Packing and assembly cells need a small suction cup cylinder for the end of a robot tool. Compressed air reaches the cup out to a part, vacuum takes hold, and the cup draws back by itself whenever the drive air is vented or lost, whether or not it holds a part. Parts arrive in any attitude, differ in height, and must keep their angle on the way. Sometimes the cup presses a part down before lifting it.

The buyer runs the cells and repairs them with its own fitters. They want to change a worn cup by hand on the robot, and to renew seals at a bench with ordinary spanners. The cells are indoors and dry, with light dust.

The tool supplies valves, speed restrictors, an ejector and a vacuum check valve. It has one drive line and one vacuum line for each cylinder, both ending in male M5 fittings. Its split clamp is 30 mm long, with a 23 mm bore.

The maker is a pneumatics firm with general machining and assembly, and the usual suppliers of castings, profiles, pressings, mouldings, springs, seals and surface treatment.

| Need | Target or limit |
|---|---|
| Yearly volume | 5,000 |
| Stroke | 10 mm |
| Payload | 0.3 kg, centre of mass up to 20 mm off the cup's axis |
| Push at full stroke, 0.6 MPa | At least 130 N |
| Outward speed | 300 mm/s |
| Drive air | 0.2 to 0.7 MPa; proof 1.0 MPa |
| Vacuum | -60 kPa; passage at least 2 mm throughout |
| Turning of the cup | Within 3° each way |
| Height differences taken up by the cup | 4 mm |
| Length, drawn back | At most 95 mm |
| Width, without fittings | At most 27 mm |
| Mass, without fittings | At most 65 g |

---

## What the loads ask for

The part weighs 0.3 × 9.81 = 2.9 N. Held level with its centre 20 mm off the axis, it twists the rod with 2.94 × 20 = 59 N mm. The return must lift the part, the moving pieces and the seals' drag. The push must leave 130 N after whatever force the return takes.

The clamp fixes the body at 23 mm outside. Everything that guides, seals and stops the rod must fit inside that.

## One air line, one vacuum line

| Choice | Taken | Weighed against it | Why it loses |
|---|---|---|---|
| Return | Spring | Vacuum behind the piston | It gives 0.06 × 295 = 18 N, but the drive line would have to switch to vacuum, and the return fails when vacuum is lost |
| | | Air both ways | Needs a third line, and fails when air is lost |
| Vacuum to the cup | Through a hollow rod | Hose on the moving end | It flexes every stroke and pulls on the rod |
| Bore | 20 mm | 16 mm | 0.6 × π/4 × (16² − 5²) = 109 N, even before the spring |
| Holding the angle | Flats on the rod | Guide pin outside the body | The clamp is in its way |
| End covers | Screwed | Barrel rolled over them | Cannot be opened for new seals |

The hollow rod runs right through the piston. Its 5 mm tail slides in a sealed pocket in the rear cap, which parts vacuum from drive air. The side port leads to this pocket. The rear port sits 5.5 mm off the axis and leads through a 1.5 mm drilling into the piston chamber.

The cap's boss reaches into a recess in the piston, so tail seal and piston share length. The drawn-back unit is 85.5 mm long.

## Push against return

The piston's area is π/4 × (20² − 5²) = 295 mm². At 0.6 MPa that gives 177 N.

The spring has 1.3 mm wire, 15.5 mm outside diameter and 5.5 active coils. Its rate is 70,000 × 1.3⁴ / (8 × 14.2³ × 5.5) = 1.59 N/mm. Fitted at 24.5 mm from 35.5 mm free, it gives 17.5 N at home and 33 N at full stroke. The push is then 176.7 − 33.3 = 143 N before friction.

Payload and moving pieces take about 3 N at home. I estimate 5 N of drag in the greased seals, so the spring has about twice what it needs. That drag is the least certain number here. A stronger spring would take its extra force straight from the push.

## Guiding a short rod

At full stroke the lip is 42.5 mm ahead of the bush's middle, and the piston's guide band is 18.9 mm behind it. Tilted at its worst, with its centre 20 mm off the axis, the payload puts 2.9 × √(42.5² + 20²) / 18.9 = 7 N on the band and about 10 N on the bush. An oil-filled bronze bush and a PTFE band carry this without a greasing point.

The rod is 6.9 mm across its flats, in a bush of 7 mm. With 0.1 mm of play and flats 3.9 mm wide, it turns 0.05 / 1.95 rad, or 1.5° each way. The flats' tolerance makes that 1.8°. Only the press fit keeps the bush from turning, so it is 12.04 js7 in a 12 H7 seat, tight at both limits.

## Sealing inside a 1.5 mm wall

Each barrel end has a 21.2 mm counterbore, an M21x0.5 thread and a ramp into the 20 mm bore. The thread's crests are bored to 20.55 mm, so the piston seal's free lip of 20.4 mm passes clear. Past the lead-ins, the thinnest wall is 0.9 mm; at proof pressure it sees 1.0 × 21.2 / (2 × 0.9) = 12 MPa.

The seal's lip and the guide band stay 1.1 mm inside the smooth bore at the two ends of travel. The full-diameter tail still reaches 2.1 mm past its seal groove at full stroke.

## Stopping, and pressing on the cup

A polyurethane washer in the piston meets the cap's boss on the way home. A second one, against the piston's sleeve, meets the bush on the way out. It bears on 45 mm², so 0.7 MPa of air gives 173 / 45 = 3.8 MPa. The bush stands on a 1.5 mm shoulder in the nose.

If the cup is blocked at the start of its stroke, 0.7 MPa pushes with 206 − 17.5 = 189 N. A 16.5 mm flange on the stem backs the cup's neck with about 158 mm², or 1.2 MPa. The stem's hexagon alone would leave 39 mm² and 4.8 MPa.

## Pieces at 5,000 a year

The metal pieces are mostly round and need fine bores or threads. Turning from stock gives these directly; a casting would still need the same cuts.

| Piece | Material | Process | What it asks of the shape |
|---|---|---|---|
| Barrel | Aluminium 6061-T6 | Turned from tube, hard anodised | Both ends alike |
| Rear cap | Aluminium 6061-T6 | Turned, milled, anodised | Straight drillings |
| Nose | Aluminium 6061-T6 | Turned, milled, anodised | Spigot and bush seat cut in one chucking |
| Guide bush | Sintered bronze | Turned, broached | Pilot hole below the flats' width |
| Rod | Stainless steel 303 | Turned, milled, ground | Thread relief; flats open at the cup end |
| Piston | Aluminium 6061-T6 | Turned | Work from two ends |
| Return spring | Stainless steel 302 wire, listed as 304 | Coiled | Closed ends |
| Cup stem | Aluminium 7075-T6 | Turned, milled, anodised | Barb turned last |
| Suction cup | Silicone | Compression moulded | Inside strips off a core |

Bought: the piston's U-cup and guide band, two O-rings, two polyurethane washers and a nylon stem washer. There are no cables. Hoses end at the cap's two M5 ports, which stay still on the tool.

## Building it and opening it again

1. Screw the piston to the rod with adhesive, then fit its seal, band and washers.
2. Slide this into the barrel from the rear, seal heel first.
3. Screw in the cap with its O-rings, then drop the spring in from the front.
4. Press the bush into the nose, line it up with the rod's flats and screw the nose home; the rod turns with it.
5. Draw the rod out, hold its flats with a 7 mm spanner, and screw in the stem. Push on the cup.

Cap and nose take a 21 mm spanner. The barrel has no flats, so with the same threadlocker at both ends it would need a soft clamp to make sure that the cap gives first. The nose therefore needs a high-strength threadlocker, which isn't in the model yet, and the cap keeps its removable one.

For new seals, take off the cup and stem, hold the nose, unscrew the cap and draw the rod out at the rear. Seals come off without parting piston and rod.

## Check against the brief

| Target | Verdict |
|---|---|
| 5,000 a year | Processes chosen for it; not costed |
| Stroke | Met: 10 mm between stops |
| Payload 0.3 kg | Hold and return to be tested: the lip pulls π/4 × 23.4² × 0.06 = 26 N, but an off-centre part held from the side also relies on friction |
| Push 130 N | To be tested: 143 N leaves 13 N for friction |
| Pressing parts down | Missed: the cup's neck holds about 145 N by estimate, against 189 N at 0.7 MPa |
| 300 mm/s | To be tested; air in the 1.5 mm drilling moves at about 50 m/s |
| 0.2 to 0.7 MPa | To be tested: 59 − 33 = 26 N left at the low end |
| Proof 1.0 MPa | Barrel stress 12 MPa, against a yield of about 275 MPa; leakage to be tested |
| Passage 2 mm | Met: 2.2 mm, in the stem |
| Turning 3° | Not shown: the rod's 1.8° leaves 1.2° for the cup. The bellows' twist under 59 N mm has to be worked out, and the bellows stiffened if it is more; the cup's grip on its round stem to be tested |
| Height differences 4 mm | To be tested; about 5 mm expected |
| Length, width | Met: 85.5 mm and 24 mm. A longer neck on the cup may add at most 95 − 85.5 = 9.5 mm |
| Mass | Met on estimate: 55 g |
| Clamp and fittings | Sizes met: plain 23 mm barrel, 35 mm long; two M5 ports. The clamp's squeeze on the thin barrel is to be tested |
| Cup by hand, seals with spanners | Cup to be tested: its 6.6 mm throat must stretch over a 9.5 mm barb. Seals met only once the nose has its stronger threadlocker: two 21 mm spanners then open the cap, where all seals come out |

Weak spots I accept, except where a change is named:

- **Return.** If the seals drag much more than estimated, the spring will not bring the rod home. The first sample must prove it. If it fails, the piston needs a seal with less drag. A stronger spring alone won't do: the return fails at about 14 N of drag, which already takes more than the 13 N that the push has to spare.
- **Hard pressing.** I estimate that the neck holds about 145 N, squashed until the stem's tip is nearly level with the work. A block at the start of the stroke exceeds that, with 177 − 17.5 = 159 N at 0.6 MPa and 189 N at 0.7 MPa. Unless it has to press, the robot should meet parts within the last 5 mm of stroke, where the bellows gives way and the stop takes the push. For pressing, the cup needs a longer or harder neck that keeps the stem's tip clear of the work at 189 N. Its size has to be worked out and tested; a harder neck is more difficult to stretch over the barb.
- **Speed.** The stops rely on the tool's restrictor.
- **Dust.** The spring room breathes through an open 1.2 mm hole, and the rod has no wiper. This suits dry cells only. What light dust does to bush and bore is still open: an endurance run in such dust must show little wear, or the nose needs a wiper and the hole a filter.
- **Nose.** The stronger threadlocker will make it hard to remove, so a worn bush is best replaced together with nose and barrel.

Two open points, which the model below doesn't have yet:

- **Cup's neck.** It holds up the release, as the cells press parts down.
- **Nose's threadlocker.** The model still has the removable grade at both ends.

design.py (build123d, millimetres) builds the pieces and their assembly, and ends with product, the parts list, where each made piece names the folder of its shop programs. Its other words: bodies: what moves as one, the first standing still; joins: how the copies of a body hold; joints: a tree, each at 0 in the pose drawn; flexible: thin and springy; stops: copies that meet at the end of a range; springs: their two ends; cables: drawn only; order: each copy with the way it comes from, and how far; show: about six seconds of the product at work; stands: false if it is held, hung or bolted down; mounted: what a wall, door or bench holds; part_of: the larger machine; carries: the load of its use; yearly: how many are made in a year; spec: the ratings, loads, sizes and flows of such a product; drives: what moves each axis; tools: tool points with their payload; tolerances: datums, sizes and fits that matter, by piece.

FILE: design.py
"""10-VP: single-acting suction cup cylinder with a hollow rod and a bellows cup.

Every piece is built along its own Z, which points from the rear cap toward the cup.
"""
from math import pi, radians, tan

from build123d import *


# Cylinder
BORE = 20
STROKE = 10
BODY_D = 23
BODY_FLATS = 21  # 21 mm spanner, on cap and nose
EDGE = 0.3  # lead-ins and broken edges
FINE_EDGE = 0.15  # on thin rims
DRILL_POINT = 140
THREAD_PLAY = 0.04  # outside threads are drawn at size, and cut this much under for fit and anodising

# M5 x 0.8 pneumatic thread (ISO 261): both ports and the rod end
M5 = 5
M5_PITCH = 0.8
M5_DRILL = M5 - M5_PITCH
M5_MOUTH = 5.5

# Joint of the barrel with cap and nose, M21 x 0.5; lengths run from the seam
PILOT_BORE = 21.2
PILOT_D = PILOT_BORE - 0.08
PILOT_L = 1
GLAND_D = 19.6  # thread relief, and the groove of the cap's O-ring
GLAND_W = 1.5
COVER_THREAD = 21
COVER_PITCH = 0.5
COVER_CORE_D = 20.55  # the barrel's crests, within 6H; the piston seal's free lip passes clear of them
COVER_THREAD_AT = PILOT_L + GLAND_W
THREAD_LEAD = 0.5
SPIGOT_L = 6

# Barrel
BARREL_L = 35
BARREL_THREAD_TO = 6.2
BARREL_RELIEF_TO = 7.2
RAMP_L = 1.3  # leads the piston seal into the bore
MOUTH_L = 0.5  # leads the cap's O-ring into the counterbore

# Rear cap
CAP_L = 10
CAP_FLATS_L = 8.8
CAP_CHAMFER = 1.2
SIDE_PORT_Z = 4
SIDE_PORT_MOUTH = 6.2
REAR_PORT_OFFSET = 5.5  # straight away from the side port
PORT_THREAD_L = 5
REAR_PORT_L = 6.5
SIDE_PORT_L = BODY_FLATS / 2  # drilled to the axis
AIR_WAY = 1.5  # rear port to piston chamber
VACUUM_WAY = 3  # side port to tail pocket
BOSS_D = 9  # carries the tail seal
BOSS_END = 23
CAP_ROOM_D = 18  # the spigot is hollow round the boss
CAP_ROOM_Z = 8
TAIL_POCKET_D = 5.3
TAIL_POCKET_L = 16
TAIL_GLAND_D = 7
TAIL_GLAND_Z = 20.5  # at full stroke the ground tail still reaches 2 past it
TAIL_GLAND_W = 1.6
SIDE_PORT = Plane((BODY_FLATS / 2, 0, SIDE_PORT_Z), z_dir=(1, 0, 0))
REAR_PORT = Plane((-REAR_PORT_OFFSET, 0, 0), z_dir=(0, 0, -1))

# Nose
NOSE_L = 13
NOSE_FLATS_L = 3
NOSE_CHAMFER = 0.5
NOSE_ROOM_D = 18
NOSE_ROOM_Z = 6  # its floor is the spring's seat
BUSH_FLOOR = 11.5
NOSE_HOLE = 8.5
BREATHER_D = 1.2
BREATHER_OFFSET = 8.3

# Guide bush, oil-filled; two flats in its bore keep the rod from turning, and its rear end centres the spring
BUSH_BORE = 8
BUSH_FLATS = 7
BUSH_PILOT = 6.8
BUSH_MOUTH = BUSH_BORE + 2 * EDGE
BUSH_SEAT = 12
BUSH_D = BUSH_SEAT + 0.04  # the seat is plugged for anodising
BUSH_L = 7
BUSH_LEAD = 0.6

# Piston
PISTON_D = BORE - 0.4  # only the guide band and the seal touch the bore
PISTON_L = 8.5
SEAL_GROOVE_D = 14
SEAL_GROOVE_Z = 1.2
SEAL_GROOVE_W = 2.7
BAND_GROOVE_D = 16.94  # leaves the guide band 0.06 of play in the bore
BAND_GROOVE_Z = 4.9
BAND_GROOVE_W = 2.6
SLEEVE_D = 12
SLEEVE_END = 20
SLEEVE_WAIST_D = 8
SLEEVE_WAIST_Z = 10
SLEEVE_WAIST_W = 8
RECESS_D = 9.4  # clears the cap's boss, and is the lip that keeps the bumper in
RECESS_L = 6
BUMPER_GROOVE_D = 10.2
BUMPER_GROOVE_W = 1.1
PISTON_THREAD = 6
PISTON_PITCH = 0.75
PISTON_THREAD_TO = 15.5

# Rod, from the end of its tail
ROD_L = 51.5
ROD_PLAY = 0.07  # pressing closes the bush by about 0.03 of this
ROD_D = BUSH_BORE - ROD_PLAY
FLATS_PLAY = 0.1  # the milled flats scatter more than the ground round
FLAT_TOLERANCE = 0.01  # plus or minus, on each flat
ROD_FLATS = BUSH_FLATS - FLATS_PLAY  # they run in the bush, and take a 7 mm spanner with the rod drawn out
ROD_WAY = 3.2
ROD_THREAD_L = 11.5
ROD_DRILL_L = 17  # stops short of the shoulder
TAIL_D = 5
TAIL_L = 16.5
TAIL_LEAD = 0.9
ROD_RELIEF_Z = TAIL_L + 9
ROD_RELIEF_D = 4.9
ROD_RELIEF_W = 1.5
ROD_PILOT_D = PISTON_THREAD - 0.03
ROD_SHOULDER = TAIL_L + SLEEVE_END - RECESS_L

# Cup stem, from the underside of its hexagon
STEM_FLATS = 10
STEM_CORNERS = 11.3
STEM_HEX_L = 2
COLLAR_D = 5.25  # centres the sealing washer
COLLAR_L = 0.8  # less than the washer is thick
FLANGE_D = 16.5  # backs the cup's neck against the full thrust
FLANGE_L = 1
CUP_SEAT_Z = STEM_HEX_L + FLANGE_L
STEM_THREAD_L = 9.5
STEM_RELIEF_D = 3.9
STEM_RELIEF_W = 1.3
STEM_WAY = 2.2
STEM_MOUTH_D = 3
STEM_MOUTH_L = 7
SHANK_D = 7
SHANK_L = 4
BARB_D = 9.5
BARB_LAND = 0.6
BARB_L = 3.5
BARB_TIP_D = 6
BARB_Z = CUP_SEAT_Z + SHANK_L

# Suction cup, from its seat on the stem; the fold's and the waist's diameters are those of their corners before rounding
CUP_L = 22.5
NECK_D = 18
NECK_L = 9
SKIRT_L = 1.5  # the neck reaches back over the stem's flange
SKIRT_BORE = FLANGE_D + 0.1
ROOT_D = 13
ROOT_Z = 10.5
FOLD_D = 25
FOLD_Z = 15
WAIST_D = 15
WAIST_Z = 18
LIP_D = 24
LIP_L = 0.5
LIP_LAND = 0.3
CUP_WALL = 1.6  # along the radius; about 0.9 through the flanks
CREST_R = 1.5
VALLEY_R = 0.6
THROAT_D = SHANK_D - 0.4  # stretched over the stem

# Return spring
SPRING_D = 15.5
SPRING_WIRE = 1.3
SPRING_COILS = 5.5
SPRING_FREE = 35.5

# Bought seals, guide band and washers; all that slides is fitted with grease
CAP_RING = (19, 1)  # bore, cord
TAIL_RING = (TAIL_D, 1.2)
U_CUP_L = 2.3
U_CUP_HEEL = 1
U_CUP_LIP = 0.6
U_CUP_FLARE = 0.2
BAND_WALL = 1.5
BAND_L = 2.5
BAND_GAP = 0.8
BAND_SCARF = 30
BUMPER_D = 10
BUMPER_BORE = 5.5
BUMPER_L = 1
FRONT_BUMPER_D = 11.5
FRONT_BUMPER_BORE = 7.5  # stretched over the rod
FRONT_BUMPER_L = 1.5
WASHER_D = 10
WASHER_BORE = 5.3
WASHER_L = 1

# Stations along the axis, from the rear face, with the rod retracted
AT_NOSE = CAP_L + BARREL_L
AT_SPRING_SEAT = AT_NOSE + NOSE_ROOM_Z
AT_BUSH = AT_NOSE + BUSH_FLOOR - BUSH_L
AT_PISTON = BOSS_END + BUMPER_L - RECESS_L
AT_SPRING = AT_PISTON + PISTON_L
AT_ROD = AT_PISTON + SLEEVE_END - ROD_SHOULDER
AT_STEM = AT_ROD + ROD_L + WASHER_L
AT_CUP = AT_STEM + CUP_SEAT_Z
REACH = AT_CUP + CUP_L
SPRING_L = AT_SPRING_SEAT - AT_SPRING

SIDE_PORT_ANGLE = 30
LYING = Pos(0, 0, LIP_D / 2) * Rot(-90, 0, 0) * Rot(0, 0, 180 + SIDE_PORT_ANGLE)

# Ratings
WORK_BAR = 6
MOST_BAR = 7
PROOF_BAR = 10
VACUUM_BAR = -0.6
PAYLOAD_KG = 0.3
SHEAR_MODULUS = 70000
PISTON_AREA = pi / 4 * (BORE**2 - TAIL_D**2)
SPRING_RATE = SHEAR_MODULUS * SPRING_WIRE**4 / (8 * (SPRING_D - SPRING_WIRE) ** 3 * SPRING_COILS)
SPRING_FORCE_OUT = SPRING_RATE * (SPRING_FREE - SPRING_L + STROKE)


def thrust(bar):
    """Newtons at the rod at full stroke, after the spring."""
    return round(bar / 10 * PISTON_AREA - SPRING_FORCE_OUT)


def point_length(d):
    """Length of a drill's point."""
    return d / 2 / tan(radians(DRILL_POINT / 2))


def disc(d, z=0, bore=0):
    """Sketch of a circle or ring square to the axis."""
    with BuildSketch(Plane.XY.offset(z)) as sketch:
        Circle(d / 2)
        if bore:
            Circle(bore / 2, mode=Mode.SUBTRACT)
    return sketch.sketch


def half_section(*corners):
    """Sketch to revolve about Z, through corners (diameter, z) or (diameter, z, fillet radius)."""
    with BuildSketch(Plane.XZ) as sketch:
        with BuildLine():
            Polyline([(d / 2, z) for d, z, *_ in corners], close=True)
        make_face()
        for d, z, radius in (corner for corner in corners if len(corner) == 3):
            fillet(sketch.vertices().sort_by_distance((d / 2, z, 0))[0], radius)
    return sketch.sketch


def beside_flats(across, z):
    """Sketch of what two flats take away."""
    with BuildSketch(Plane.XY.offset(z)) as sketch:
        Circle(across)
        Rectangle(across, 3 * across, mode=Mode.SUBTRACT)
    return sketch.sketch


def double_d(d, across):
    """Sketch of a circle with two flats."""
    with BuildSketch() as sketch:
        Circle(d / 2)
        Rectangle(across, 2 * d, mode=Mode.INTERSECT)
    return sketch.sketch


def rims(builder, *places):
    """The round edges about the axis at the places (diameter, z)."""
    return [edge for edge in builder.edges().filter_by(GeomType.CIRCLE) for d, z in places
            if abs(edge.radius - d / 2) < 1e-4 and (edge.arc_center - Vector(0, 0, z)).length < 1e-4]


def drill(face, d, depth, mouth=0):
    """A drilled hole with its point, into the plane's origin; depth is that of the full diameter."""
    with Locations(face):
        Cylinder(d / 2, depth, align=(Align.CENTER, Align.CENTER, Align.MAX), mode=Mode.SUBTRACT)
        if mouth:
            Cone(0, mouth / 2, mouth / 2, align=(Align.CENTER, Align.CENTER, Align.MAX), mode=Mode.SUBTRACT)
    with Locations(face.offset(-depth)):
        Cone(0, d / 2, point_length(d), align=(Align.CENTER, Align.CENTER, Align.MAX), mode=Mode.SUBTRACT)


def tap_m5(face, thread_depth, drill_depth, mouth=M5_MOUTH):
    """A countersunk M5 hole."""
    drill(face, M5_DRILL, drill_depth, mouth)
    with Locations(face):
        Cylinder(M5 / 2, thread_depth, align=(Align.CENTER, Align.CENTER, Align.MAX), mode=Mode.SUBTRACT)


def spigot(builder, seam, way):
    """Pilot, relief and thread by which a cover screws into the barrel."""
    for d, length in ((PILOT_D, PILOT_L), (GLAND_D, COVER_THREAD_AT)):
        extrude(disc(d, seam), way * length)
    extrude(disc(COVER_THREAD, seam + way * COVER_THREAD_AT), way * (SPIGOT_L - COVER_THREAD_AT))
    chamfer(rims(builder, (COVER_THREAD, seam + way * SPIGOT_L)), THREAD_LEAD)
    chamfer(rims(builder, (PILOT_D, seam + way * PILOT_L)), FINE_EDGE)


def make_barrel():
    with BuildPart() as barrel:
        extrude(disc(BODY_D, bore=BORE), BARREL_L)
        chamfer(rims(barrel, (BODY_D, 0), (BODY_D, BARREL_L)), FINE_EDGE)
        # Lead-in, counterbore, thread, relief and seal ramp; both ends are alike
        end = revolve(half_section((0, 0), (PILOT_BORE + 2 * FINE_EDGE, 0), (PILOT_BORE, MOUTH_L),
                                   (PILOT_BORE, COVER_THREAD_AT), (COVER_THREAD, COVER_THREAD_AT + FINE_EDGE),
                                   (COVER_THREAD, BARREL_THREAD_TO - FINE_EDGE), (PILOT_BORE, BARREL_THREAD_TO),
                                   (PILOT_BORE, BARREL_RELIEF_TO), (BORE, BARREL_RELIEF_TO + RAMP_L),
                                   (0, BARREL_RELIEF_TO + RAMP_L)), Axis.Z, mode=Mode.SUBTRACT)
        mirror(end, about=Plane.XY.offset(BARREL_L / 2), mode=Mode.SUBTRACT)
    return barrel.part


def make_rear_cap():
    boss_face = Plane.XY.offset(BOSS_END)
    with BuildPart() as cap:
        # Head, with a hexagon that stops short of the barrel
        extrude(disc(BODY_D), CAP_L)
        chamfer(rims(cap, (BODY_D, 0)), CAP_CHAMFER)
        chamfer(rims(cap, (BODY_D, CAP_L)), EDGE)
        with BuildSketch():
            Circle(BODY_D)
            RegularPolygon(BODY_FLATS / 2, 6, major_radius=False, rotation=30, mode=Mode.SUBTRACT)
        extrude(amount=CAP_FLATS_L, mode=Mode.SUBTRACT)
        spigot(cap, CAP_L, 1)
        extrude(disc(CAP_ROOM_D, CAP_ROOM_Z), BOSS_END, mode=Mode.SUBTRACT)
        extrude(disc(BOSS_D), BOSS_END)
        chamfer(rims(cap, (BOSS_D, BOSS_END)), EDGE)
        # Drive air: from the rear port into the piston chamber
        tap_m5(REAR_PORT, PORT_THREAD_L, REAR_PORT_L)
        drill(REAR_PORT, AIR_WAY, CAP_ROOM_Z)
        # Vacuum: from the side port to the axis, and on into the sealed pocket of the rod's tail
        tap_m5(SIDE_PORT, PORT_THREAD_L, SIDE_PORT_L, SIDE_PORT_MOUTH)
        drill(boss_face, TAIL_POCKET_D, TAIL_POCKET_L, TAIL_POCKET_D + 2 * EDGE)
        drill(boss_face, VACUUM_WAY, BOSS_END - SIDE_PORT_Z)
        extrude(disc(TAIL_GLAND_D, TAIL_GLAND_Z), TAIL_GLAND_W, mode=Mode.SUBTRACT)
    return cap.part


def make_nose():
    with BuildPart() as nose:
        extrude(disc(BODY_D), NOSE_L)
        chamfer(rims(nose, (BODY_D, NOSE_L)), NOSE_CHAMFER)
        chamfer(rims(nose, (BODY_D, 0)), FINE_EDGE)
        extrude(beside_flats(BODY_FLATS, NOSE_L), -NOSE_FLATS_L, mode=Mode.SUBTRACT)
        spigot(nose, 0, -1)
        # Spring room, bush seat with its shoulder, and the rod's hole
        for d, floor in ((NOSE_ROOM_D, NOSE_ROOM_Z), (BUSH_SEAT, BUSH_FLOOR), (NOSE_HOLE, NOSE_L)):
            extrude(disc(d, -SPIGOT_L), SPIGOT_L + floor, mode=Mode.SUBTRACT)
        chamfer(rims(nose, (NOSE_ROOM_D, -SPIGOT_L), (BUSH_SEAT, NOSE_ROOM_Z), (NOSE_HOLE, NOSE_L)), EDGE)
        drill(Plane((0, -BREATHER_OFFSET, NOSE_L)), BREATHER_D, NOSE_L - NOSE_ROOM_Z)
    return nose.part


def make_guide_bush():
    with BuildPart() as bush:
        revolve(half_section((0, 0), (BUSH_D, 0), (BUSH_D, BUSH_L - BUSH_LEAD),
                             (BUSH_D - 2 * FINE_EDGE, BUSH_L), (0, BUSH_L)), Axis.Z)
        chamfer(rims(bush, (BUSH_D, 0)), EDGE)
        # Countersunk pilot hole, then the broached bore
        for end in (Plane.YX, Plane.XY.offset(BUSH_L)):
            drill(end, BUSH_PILOT, BUSH_L, BUSH_MOUTH)
        extrude(double_d(BUSH_BORE, BUSH_FLATS), BUSH_L, mode=Mode.SUBTRACT)
    return bush.part


def make_piston():
    with BuildPart() as piston:
        extrude(disc(PISTON_D, bore=PISTON_THREAD), PISTON_L)
        # The sleeve centres the spring and backs the front bumper; past its thread the bore centres on the rod
        extrude(disc(SLEEVE_D, bore=PISTON_THREAD), SLEEVE_END)
        extrude(disc(BORE, SLEEVE_WAIST_Z, SLEEVE_WAIST_D), SLEEVE_WAIST_W, mode=Mode.SUBTRACT)
        extrude(disc(BORE, SEAL_GROOVE_Z, SEAL_GROOVE_D), SEAL_GROOVE_W, mode=Mode.SUBTRACT)
        extrude(disc(BORE, BAND_GROOVE_Z, BAND_GROOVE_D), BAND_GROOVE_W, mode=Mode.SUBTRACT)
        extrude(disc(RECESS_D), RECESS_L, mode=Mode.SUBTRACT)
        extrude(disc(BUMPER_GROOVE_D, RECESS_L), -BUMPER_GROOVE_W, mode=Mode.SUBTRACT)
        chamfer(rims(piston, (PISTON_D, 0), (PISTON_D, PISTON_L), (RECESS_D, 0),
                     (SLEEVE_D, SLEEVE_END), (PISTON_THREAD, SLEEVE_END)), EDGE)
    return piston.part


def make_rod():
    with BuildPart() as rod:
        # Tail with its seal lead-in, piston thread, relief, piston seat and running diameter
        revolve(half_section((0, 0), (TAIL_D - 2 * EDGE, 0), (TAIL_D, TAIL_LEAD), (TAIL_D, TAIL_L),
                             (PISTON_THREAD, TAIL_L + THREAD_LEAD), (PISTON_THREAD, ROD_RELIEF_Z),
                             (0, ROD_RELIEF_Z)), Axis.Z)
        extrude(disc(ROD_PILOT_D, ROD_RELIEF_Z), ROD_SHOULDER - ROD_RELIEF_Z)
        extrude(disc(ROD_D, ROD_RELIEF_Z, ROD_RELIEF_D), ROD_RELIEF_W, mode=Mode.SUBTRACT)
        extrude(disc(ROD_D, ROD_SHOULDER), ROD_L - ROD_SHOULDER)
        chamfer(rims(rod, (ROD_D, ROD_L)), EDGE)
        extrude(beside_flats(ROD_FLATS, ROD_L), ROD_SHOULDER - ROD_L, mode=Mode.SUBTRACT)
        extrude(disc(ROD_WAY), ROD_L, mode=Mode.SUBTRACT)
        chamfer(rims(rod, (ROD_WAY, 0)), EDGE)
        tap_m5(Plane.XY.offset(ROD_L), ROD_THREAD_L, ROD_DRILL_L)
    return rod.part


def make_cup_stem():
    with BuildPart() as stem:
        # Hexagon with turned corners, flange, shank and barb
        with BuildSketch():
            RegularPolygon(STEM_FLATS / 2, 6, major_radius=False, rotation=30)
            Circle(STEM_CORNERS / 2, mode=Mode.INTERSECT)
        extrude(amount=STEM_HEX_L)
        extrude(disc(FLANGE_D, STEM_HEX_L), FLANGE_L)
        chamfer(rims(stem, (FLANGE_D, STEM_HEX_L), (FLANGE_D, CUP_SEAT_Z)), FINE_EDGE)
        extrude(disc(SHANK_D, CUP_SEAT_Z), SHANK_L)
        revolve(half_section((0, BARB_Z), (BARB_D, BARB_Z), (BARB_D, BARB_Z + BARB_LAND),
                             (BARB_TIP_D, BARB_Z + BARB_L), (0, BARB_Z + BARB_L)), Axis.Z)
        # Washer collar, relief and thread
        extrude(disc(M5), -STEM_THREAD_L)
        extrude(disc(COLLAR_D), -COLLAR_L)
        extrude(disc(SHANK_D, -COLLAR_L, STEM_RELIEF_D), -STEM_RELIEF_W, mode=Mode.SUBTRACT)
        chamfer(rims(stem, (M5, -STEM_THREAD_L)), THREAD_LEAD)
        chamfer(rims(stem, (COLLAR_D, -COLLAR_L)), FINE_EDGE)
        Hole(STEM_WAY / 2)
        drill(Plane.XY.offset(BARB_Z + BARB_L), STEM_MOUTH_D, STEM_MOUTH_L)
    return stem.part


def make_suction_cup():
    inset = 2 * CUP_WALL
    with BuildPart() as cup:
        # Neck, fold and lip
        revolve(half_section((0, -SKIRT_L), (NECK_D, -SKIRT_L, EDGE), (NECK_D, NECK_L, VALLEY_R),
                             (ROOT_D, NECK_L, VALLEY_R), (ROOT_D, ROOT_Z, VALLEY_R), (FOLD_D, FOLD_Z, CREST_R),
                             (WAIST_D, WAIST_Z, VALLEY_R), (LIP_D, CUP_L - LIP_L), (LIP_D, CUP_L), (0, CUP_L)), Axis.Z)
        extrude(disc(SKIRT_BORE), -SKIRT_L, mode=Mode.SUBTRACT)
        # Throat, the step that the barb holds, and the inside of the bellows
        revolve(half_section((0, 0), (THROAT_D, 0), (THROAT_D, SHANK_L), (ROOT_D - inset, SHANK_L),
                             (ROOT_D - inset, ROOT_Z, CREST_R), (FOLD_D - inset, FOLD_Z, VALLEY_R),
                             (WAIST_D - inset, WAIST_Z, CREST_R), (LIP_D - 2 * LIP_LAND, CUP_L), (0, CUP_L)),
                Axis.Z, mode=Mode.SUBTRACT)
        fillet(rims(cup, (THROAT_D, 0)), VALLEY_R)
    return cup.part


def make_ring(d, bore, length):
    with BuildPart() as ring:
        extrude(disc(d, bore=bore), length)
    return ring.part


def make_return_spring():
    return make_ring(SPRING_D, SPRING_D - 2 * SPRING_WIRE, SPRING_L)


def make_bumper():
    return make_ring(BUMPER_D, BUMPER_BORE, BUMPER_L)


def make_front_bumper():
    return make_ring(FRONT_BUMPER_D, FRONT_BUMPER_BORE, FRONT_BUMPER_L)


def make_guide_band():
    with BuildPart() as band:
        extrude(disc(BAND_GROOVE_D + 2 * BAND_WALL, bore=BAND_GROOVE_D), BAND_L)
        # The scarf cut lets it spring over the piston
        with Locations(Pos(BAND_GROOVE_D / 2, 0, BAND_L / 2) * Rot(BAND_SCARF, 0, 0)):
            Box(3 * BAND_WALL, BAND_GAP, 2 * BAND_L, mode=Mode.SUBTRACT)
    return band.part


def make_stem_washer():
    return make_ring(WASHER_D, WASHER_BORE, WASHER_L)


def make_piston_seal():
    """U-cup with its heel on z = 0; the lips face the air and are drawn as they stand free."""
    outer, inner = BORE + 2 * U_CUP_FLARE, SEAL_GROOVE_D - 2 * U_CUP_FLARE
    middle = (outer + inner) / 2
    with BuildPart() as seal:
        revolve(half_section((SEAL_GROOVE_D, 0), (BORE - 2 * U_CUP_FLARE, 0), (outer, EDGE - U_CUP_L),
                             (BORE, -U_CUP_L), (outer - 2 * U_CUP_LIP, -U_CUP_L), (middle + U_CUP_LIP, -U_CUP_HEEL, EDGE),
                             (middle - U_CUP_LIP, -U_CUP_HEEL, EDGE), (inner + 2 * U_CUP_LIP, -U_CUP_L),
                             (SEAL_GROOVE_D, -U_CUP_L), (inner, EDGE - U_CUP_L)), Axis.Z)
    return seal.part


def make_o_ring(bore, cord):
    with BuildPart() as ring:
        Torus((bore + cord) / 2, cord / 2)
    return ring.part


def station(z):
    """Place on the axis, z from the rear face."""
    return LYING * Pos(0, 0, z)


def spot(z, toward_side_port=0):
    """A point of the product."""
    return [round(v, 3) for v in (LYING * Pos(toward_side_port, 0, z)).position]


def thread(male, d, pitch, z0, z1):
    return {"male": male, "d": d, "pitch": pitch, "from": [0, 0, z0], "to": [0, 0, z1]}


def port_thread(face):
    return {"male": False, "d": M5, "pitch": M5_PITCH, "from": list(face.origin), "to": list(face.offset(-PORT_THREAD_L).origin)}


if __name__ == "__main__":
    assembly = Compound(children=[
        station(CAP_L) * make_barrel(),  # Barrel-1
        station(0) * make_rear_cap(),  # Rear cap-1
        station(CAP_L + PILOT_L + GLAND_W / 2) * make_o_ring(*CAP_RING),  # Cap O-ring-1
        station(TAIL_GLAND_Z + TAIL_GLAND_W / 2) * make_o_ring(*TAIL_RING),  # Tail O-ring-1
        station(AT_NOSE) * make_nose(),  # Nose-1
        station(AT_BUSH) * make_guide_bush(),  # Guide bush-1
        station(AT_SPRING) * make_return_spring(),  # Return spring-1
        station(AT_ROD) * make_rod(),  # Rod-1
        station(AT_PISTON) * make_piston(),  # Piston-1
        station(AT_PISTON + SEAL_GROOVE_Z + SEAL_GROOVE_W) * make_piston_seal(),  # Piston seal-1
        station(AT_PISTON + BAND_GROOVE_Z) * make_guide_band(),  # Guide band-1
        station(BOSS_END) * make_bumper(),  # Bumper-1
        station(AT_PISTON + SLEEVE_END) * make_front_bumper(),  # Front bumper-1
        station(AT_ROD + ROD_L) * make_stem_washer(),  # Stem washer-1
        station(AT_STEM) * make_cup_stem(),  # Cup stem-1
        station(AT_CUP) * make_suction_cup(),  # Suction cup-1
    ])

FRONT, REAR = [0, 1, 0], [0, -1, 0]

product = {
    "name": "10-VP suction cup cylinder",
    "yearly": 5000,
    "pieces": {
        "Barrel": {"folder": "barrel", "material": "aluminium 6061-T6", "finish": "anodised aluminium",  # hard, undyed
                   "threads": [thread(False, COVER_THREAD, COVER_PITCH, COVER_THREAD_AT, BARREL_THREAD_TO),
                               thread(False, COVER_THREAD, COVER_PITCH, BARREL_L - COVER_THREAD_AT, BARREL_L - BARREL_THREAD_TO)]},
        "Rear cap": {"folder": "rear_cap", "material": "aluminium 6061-T6", "finish": "anodised aluminium",
                     "threads": [thread(True, COVER_THREAD, COVER_PITCH, CAP_L + COVER_THREAD_AT, CAP_L + SPIGOT_L),
                                 port_thread(REAR_PORT), port_thread(SIDE_PORT)]},
        "Nose": {"folder": "nose", "material": "aluminium 6061-T6", "finish": "#0868c0 anodised aluminium",
                 "threads": [thread(True, COVER_THREAD, COVER_PITCH, -COVER_THREAD_AT, -SPIGOT_L)]},
        "Guide bush": {"folder": "guide_bush", "material": "sintered bronze", "finish": "bronze"},
        "Rod": {"folder": "rod", "material": "stainless steel 303", "finish": "stainless steel",
                "threads": [thread(True, PISTON_THREAD, PISTON_PITCH, ROD_RELIEF_Z, TAIL_L),
                            thread(False, M5, M5_PITCH, ROD_L, ROD_L - ROD_THREAD_L)]},
        "Piston": {"folder": "piston", "material": "aluminium 6061-T6", "finish": "aluminium",
                   "threads": [thread(False, PISTON_THREAD, PISTON_PITCH, RECESS_L, PISTON_THREAD_TO)]},
        "Return spring": {"folder": "return_spring", "material": "stainless steel 304", "finish": "stainless steel"},
        "Cup stem": {"folder": "cup_stem", "material": "aluminium 7075-T6", "finish": "anodised aluminium",
                     "threads": [thread(True, M5, M5_PITCH, -COLLAR_L - STEM_RELIEF_W, -STEM_THREAD_L)]},
        "Suction cup": {"folder": "suction_cup", "material": "silicone", "finish": "translucent white silicone"},
        "Piston seal": {"bought": f"pneumatic U-cup piston seal {BORE}x{SEAL_GROOVE_D}x{U_CUP_L} NBR",
                        "material": "rubber NBR", "finish": "black rubber", "grams": 0.35},
        "Guide band": {"bought": f"scarf-cut PTFE piston guide band {BORE}x{BAND_WALL}x{BAND_L}",
                       "material": "PTFE", "finish": "dark grey plastic", "grams": 0.45, "flexible": True},
        "Cap O-ring": {"bought": "ORING {}x{}".format(*CAP_RING), "material": "rubber NBR"},
        "Tail O-ring": {"bought": "ORING {}x{}".format(*TAIL_RING), "material": "rubber NBR"},
        "Bumper": {"bought": f"polyurethane cushion washer {BUMPER_BORE}x{BUMPER_D}x{BUMPER_L}",
                   "material": "TPU", "finish": "#d8b860 plastic", "grams": 0.07},
        "Front bumper": {"bought": f"polyurethane cushion washer {FRONT_BUMPER_BORE}x{FRONT_BUMPER_D}x{FRONT_BUMPER_L}",
                         "material": "TPU", "finish": "#d8b860 plastic", "grams": 0.11},
        "Stem washer": {"bought": "NYLON M5"},
    },
    "bodies": {
        "body": ["Barrel-1", "Rear cap-1", "Cap O-ring-1", "Tail O-ring-1", "Nose-1", "Guide bush-1", "Return spring-1"],
        "rod": ["Rod-1", "Piston-1", "Piston seal-1", "Guide band-1", "Bumper-1", "Front bumper-1",
                "Stem washer-1", "Cup stem-1", "Suction cup-1"],
    },
    "joins": [["Guide bush-1", "Nose-1", "press"],
              ["Piston-1", "Rod-1", "glue"],  # screwed to 1 N m; anaerobic adhesive locks and seals thread and seat
              ["Rear cap-1", "Barrel-1", "glue"],  # screwed to 8 N m with removable threadlocker
              ["Nose-1", "Barrel-1", "glue"],  # screwed to 8 N m with removable threadlocker
              ["Cup stem-1", "Rod-1", "glue"],  # screwed to 0.3 N m with removable threadlocker
              ["Bumper-1", "Piston-1", "snap"],
              ["Front bumper-1", "Rod-1", "press"],  # grips the rod by its own stretch, against the piston's sleeve
              ["Suction cup-1", "Cup stem-1", "snap"]],  # stretched over the barb
    # Only its press fit keeps the bush from turning or drawing back, so it is tight at both limits
    "tolerances": {"Guide bush": {"features": [{"at": [BUSH_D / 2, 0, BUSH_L / 2], "size": "js7"}]},
                   "Nose": {"features": [{"at": [BUSH_SEAT / 2, 0, (NOSE_ROOM_Z + BUSH_FLOOR) / 2], "size": "H7"}]},
                   # Both flats are gauged, so that they run free in the bush as pressed
                   "Rod": {"features": [{"at": [side * ROD_FLATS / 2, 0, (ROD_SHOULDER + ROD_L) / 2], "place": FLAT_TOLERANCE}
                                        for side in (1, -1)]}},
    # The rod runs in the bush and on the piston's guide band; the flats hold its angle within two degrees each way
    # The bellows gives about 5 mm and tilts on the work; it has no joint of its own
    "joints": [{"name": "stroke", "type": "slide", "on": "body", "moves": "rod",
                "at": spot(AT_BUSH + BUSH_L / 2), "axis": FRONT, "range": [0, STROKE]}],
    "stops": [{"joint": "stroke", "at": 0, "between": ["Bumper-1", "Rear cap-1"]},
              {"joint": "stroke", "at": STROKE, "between": ["Front bumper-1", "Guide bush-1"]}],
    "springs": [{"copy": "Return spring-1", "from": ["body", spot(AT_SPRING_SEAT)], "to": ["rod", spot(AT_SPRING)]}],
    "drives": [{"joint": "stroke", "by": ["Barrel-1", "Piston-1"], "rated": thrust(WORK_BAR), "peak": thrust(MOST_BAR),
                "speed": 300, "brake": False}],
    "tools": [{"on": "Suction cup-1", "at": spot(REACH), "payload_kg": PAYLOAD_KG}],
    # Supplies; nothing is electric. Valves, restrictor, ejector and hoses belong to the robot's tool.
    #   Drive air, 2 to 7 bar: 3/2 valve, restrictor, rear port, air way, piston. Vented, the spring retracts the rod.
    #   Vacuum, -0.6 bar: ejector and check valve, side port, tail pocket, hollow rod, stem, cup.
    "cables": [],
    "order": [
        {"put": ["Barrel-1"]},
        {"group": "plunger", "steps": [
            {"put": ["Rod-1"]},
            {"put": ["Piston-1"], "from": REAR, "travel": 40},
            {"put": ["Piston seal-1"], "from": REAR, "travel": 25},
            {"put": ["Guide band-1"], "from": FRONT, "travel": 40},
            {"put": ["Bumper-1"], "from": REAR, "travel": 20},
            {"put": ["Front bumper-1"], "from": FRONT, "travel": 25}]},
        {"put": ["@plunger"], "from": REAR, "travel": 55},  # the seal goes in heel first, and its lips trail
        {"group": "cap", "steps": [
            {"put": ["Rear cap-1"]},
            {"put": ["Tail O-ring-1"], "from": FRONT, "travel": 10},
            {"put": ["Cap O-ring-1"], "from": FRONT, "travel": 15}]},
        {"put": ["@cap"], "from": REAR, "travel": 20},
        {"put": ["Return spring-1"], "from": FRONT, "travel": 40},
        {"group": "guide", "steps": [
            {"put": ["Nose-1"]},
            {"put": ["Guide bush-1"], "from": REAR, "travel": 25}]},
        {"put": ["@guide"], "from": FRONT, "travel": 30},  # the flats are lined up first; the rod turns with the nose
        {"group": "stem", "steps": [
            {"put": ["Cup stem-1"]},
            {"put": ["Stem washer-1"], "from": REAR, "travel": 10}]},
        {"put": ["@stem"], "from": FRONT, "travel": 15},
        {"put": ["Suction cup-1"], "from": FRONT, "travel": 15},
    ],
    "show": [{"move": {"stroke": to}, "seconds": seconds}
             for to, seconds in 2 * ((STROKE, 0.8), (STROKE, 0.7), (0, 0.9), (0, 0.6))],
    "carries": [{"on": ["Suction cup-1"], "newtons": round(PAYLOAD_KG * 9.81), "way": FRONT}],
    "stands": False,
    "mounted": ["Barrel-1"],
    "part_of": "robot end-of-arm tool",
    "spec": {
        "size": [REACH, LIP_D, LIP_D],
        "grams": 55,
        "mates": [["Rear cap-1", "M5"]],
        "work": [{"drive": "stroke", "by": "fluid", "out": "stroke", "travel": STROKE,
                  "newtons": 130, "rated": round(WORK_BAR / 10 * PISTON_AREA)}],
        "loads": [{"in": "Barrel-1", "bar": PROOF_BAR}],
        "flows": [{"of": "air", "bar": WORK_BAR, "bore": AIR_WAY,
                   "in": spot(1, -REAR_PORT_OFFSET), "out": spot(AT_PISTON - 1, -REAR_PORT_OFFSET)},
                  {"of": "air", "bar": VACUUM_BAR, "bore": 2,
                   "in": spot(SIDE_PORT_Z, BODY_FLATS / 2 - 3), "out": spot(AT_STEM + BARB_Z)}],
    },
}
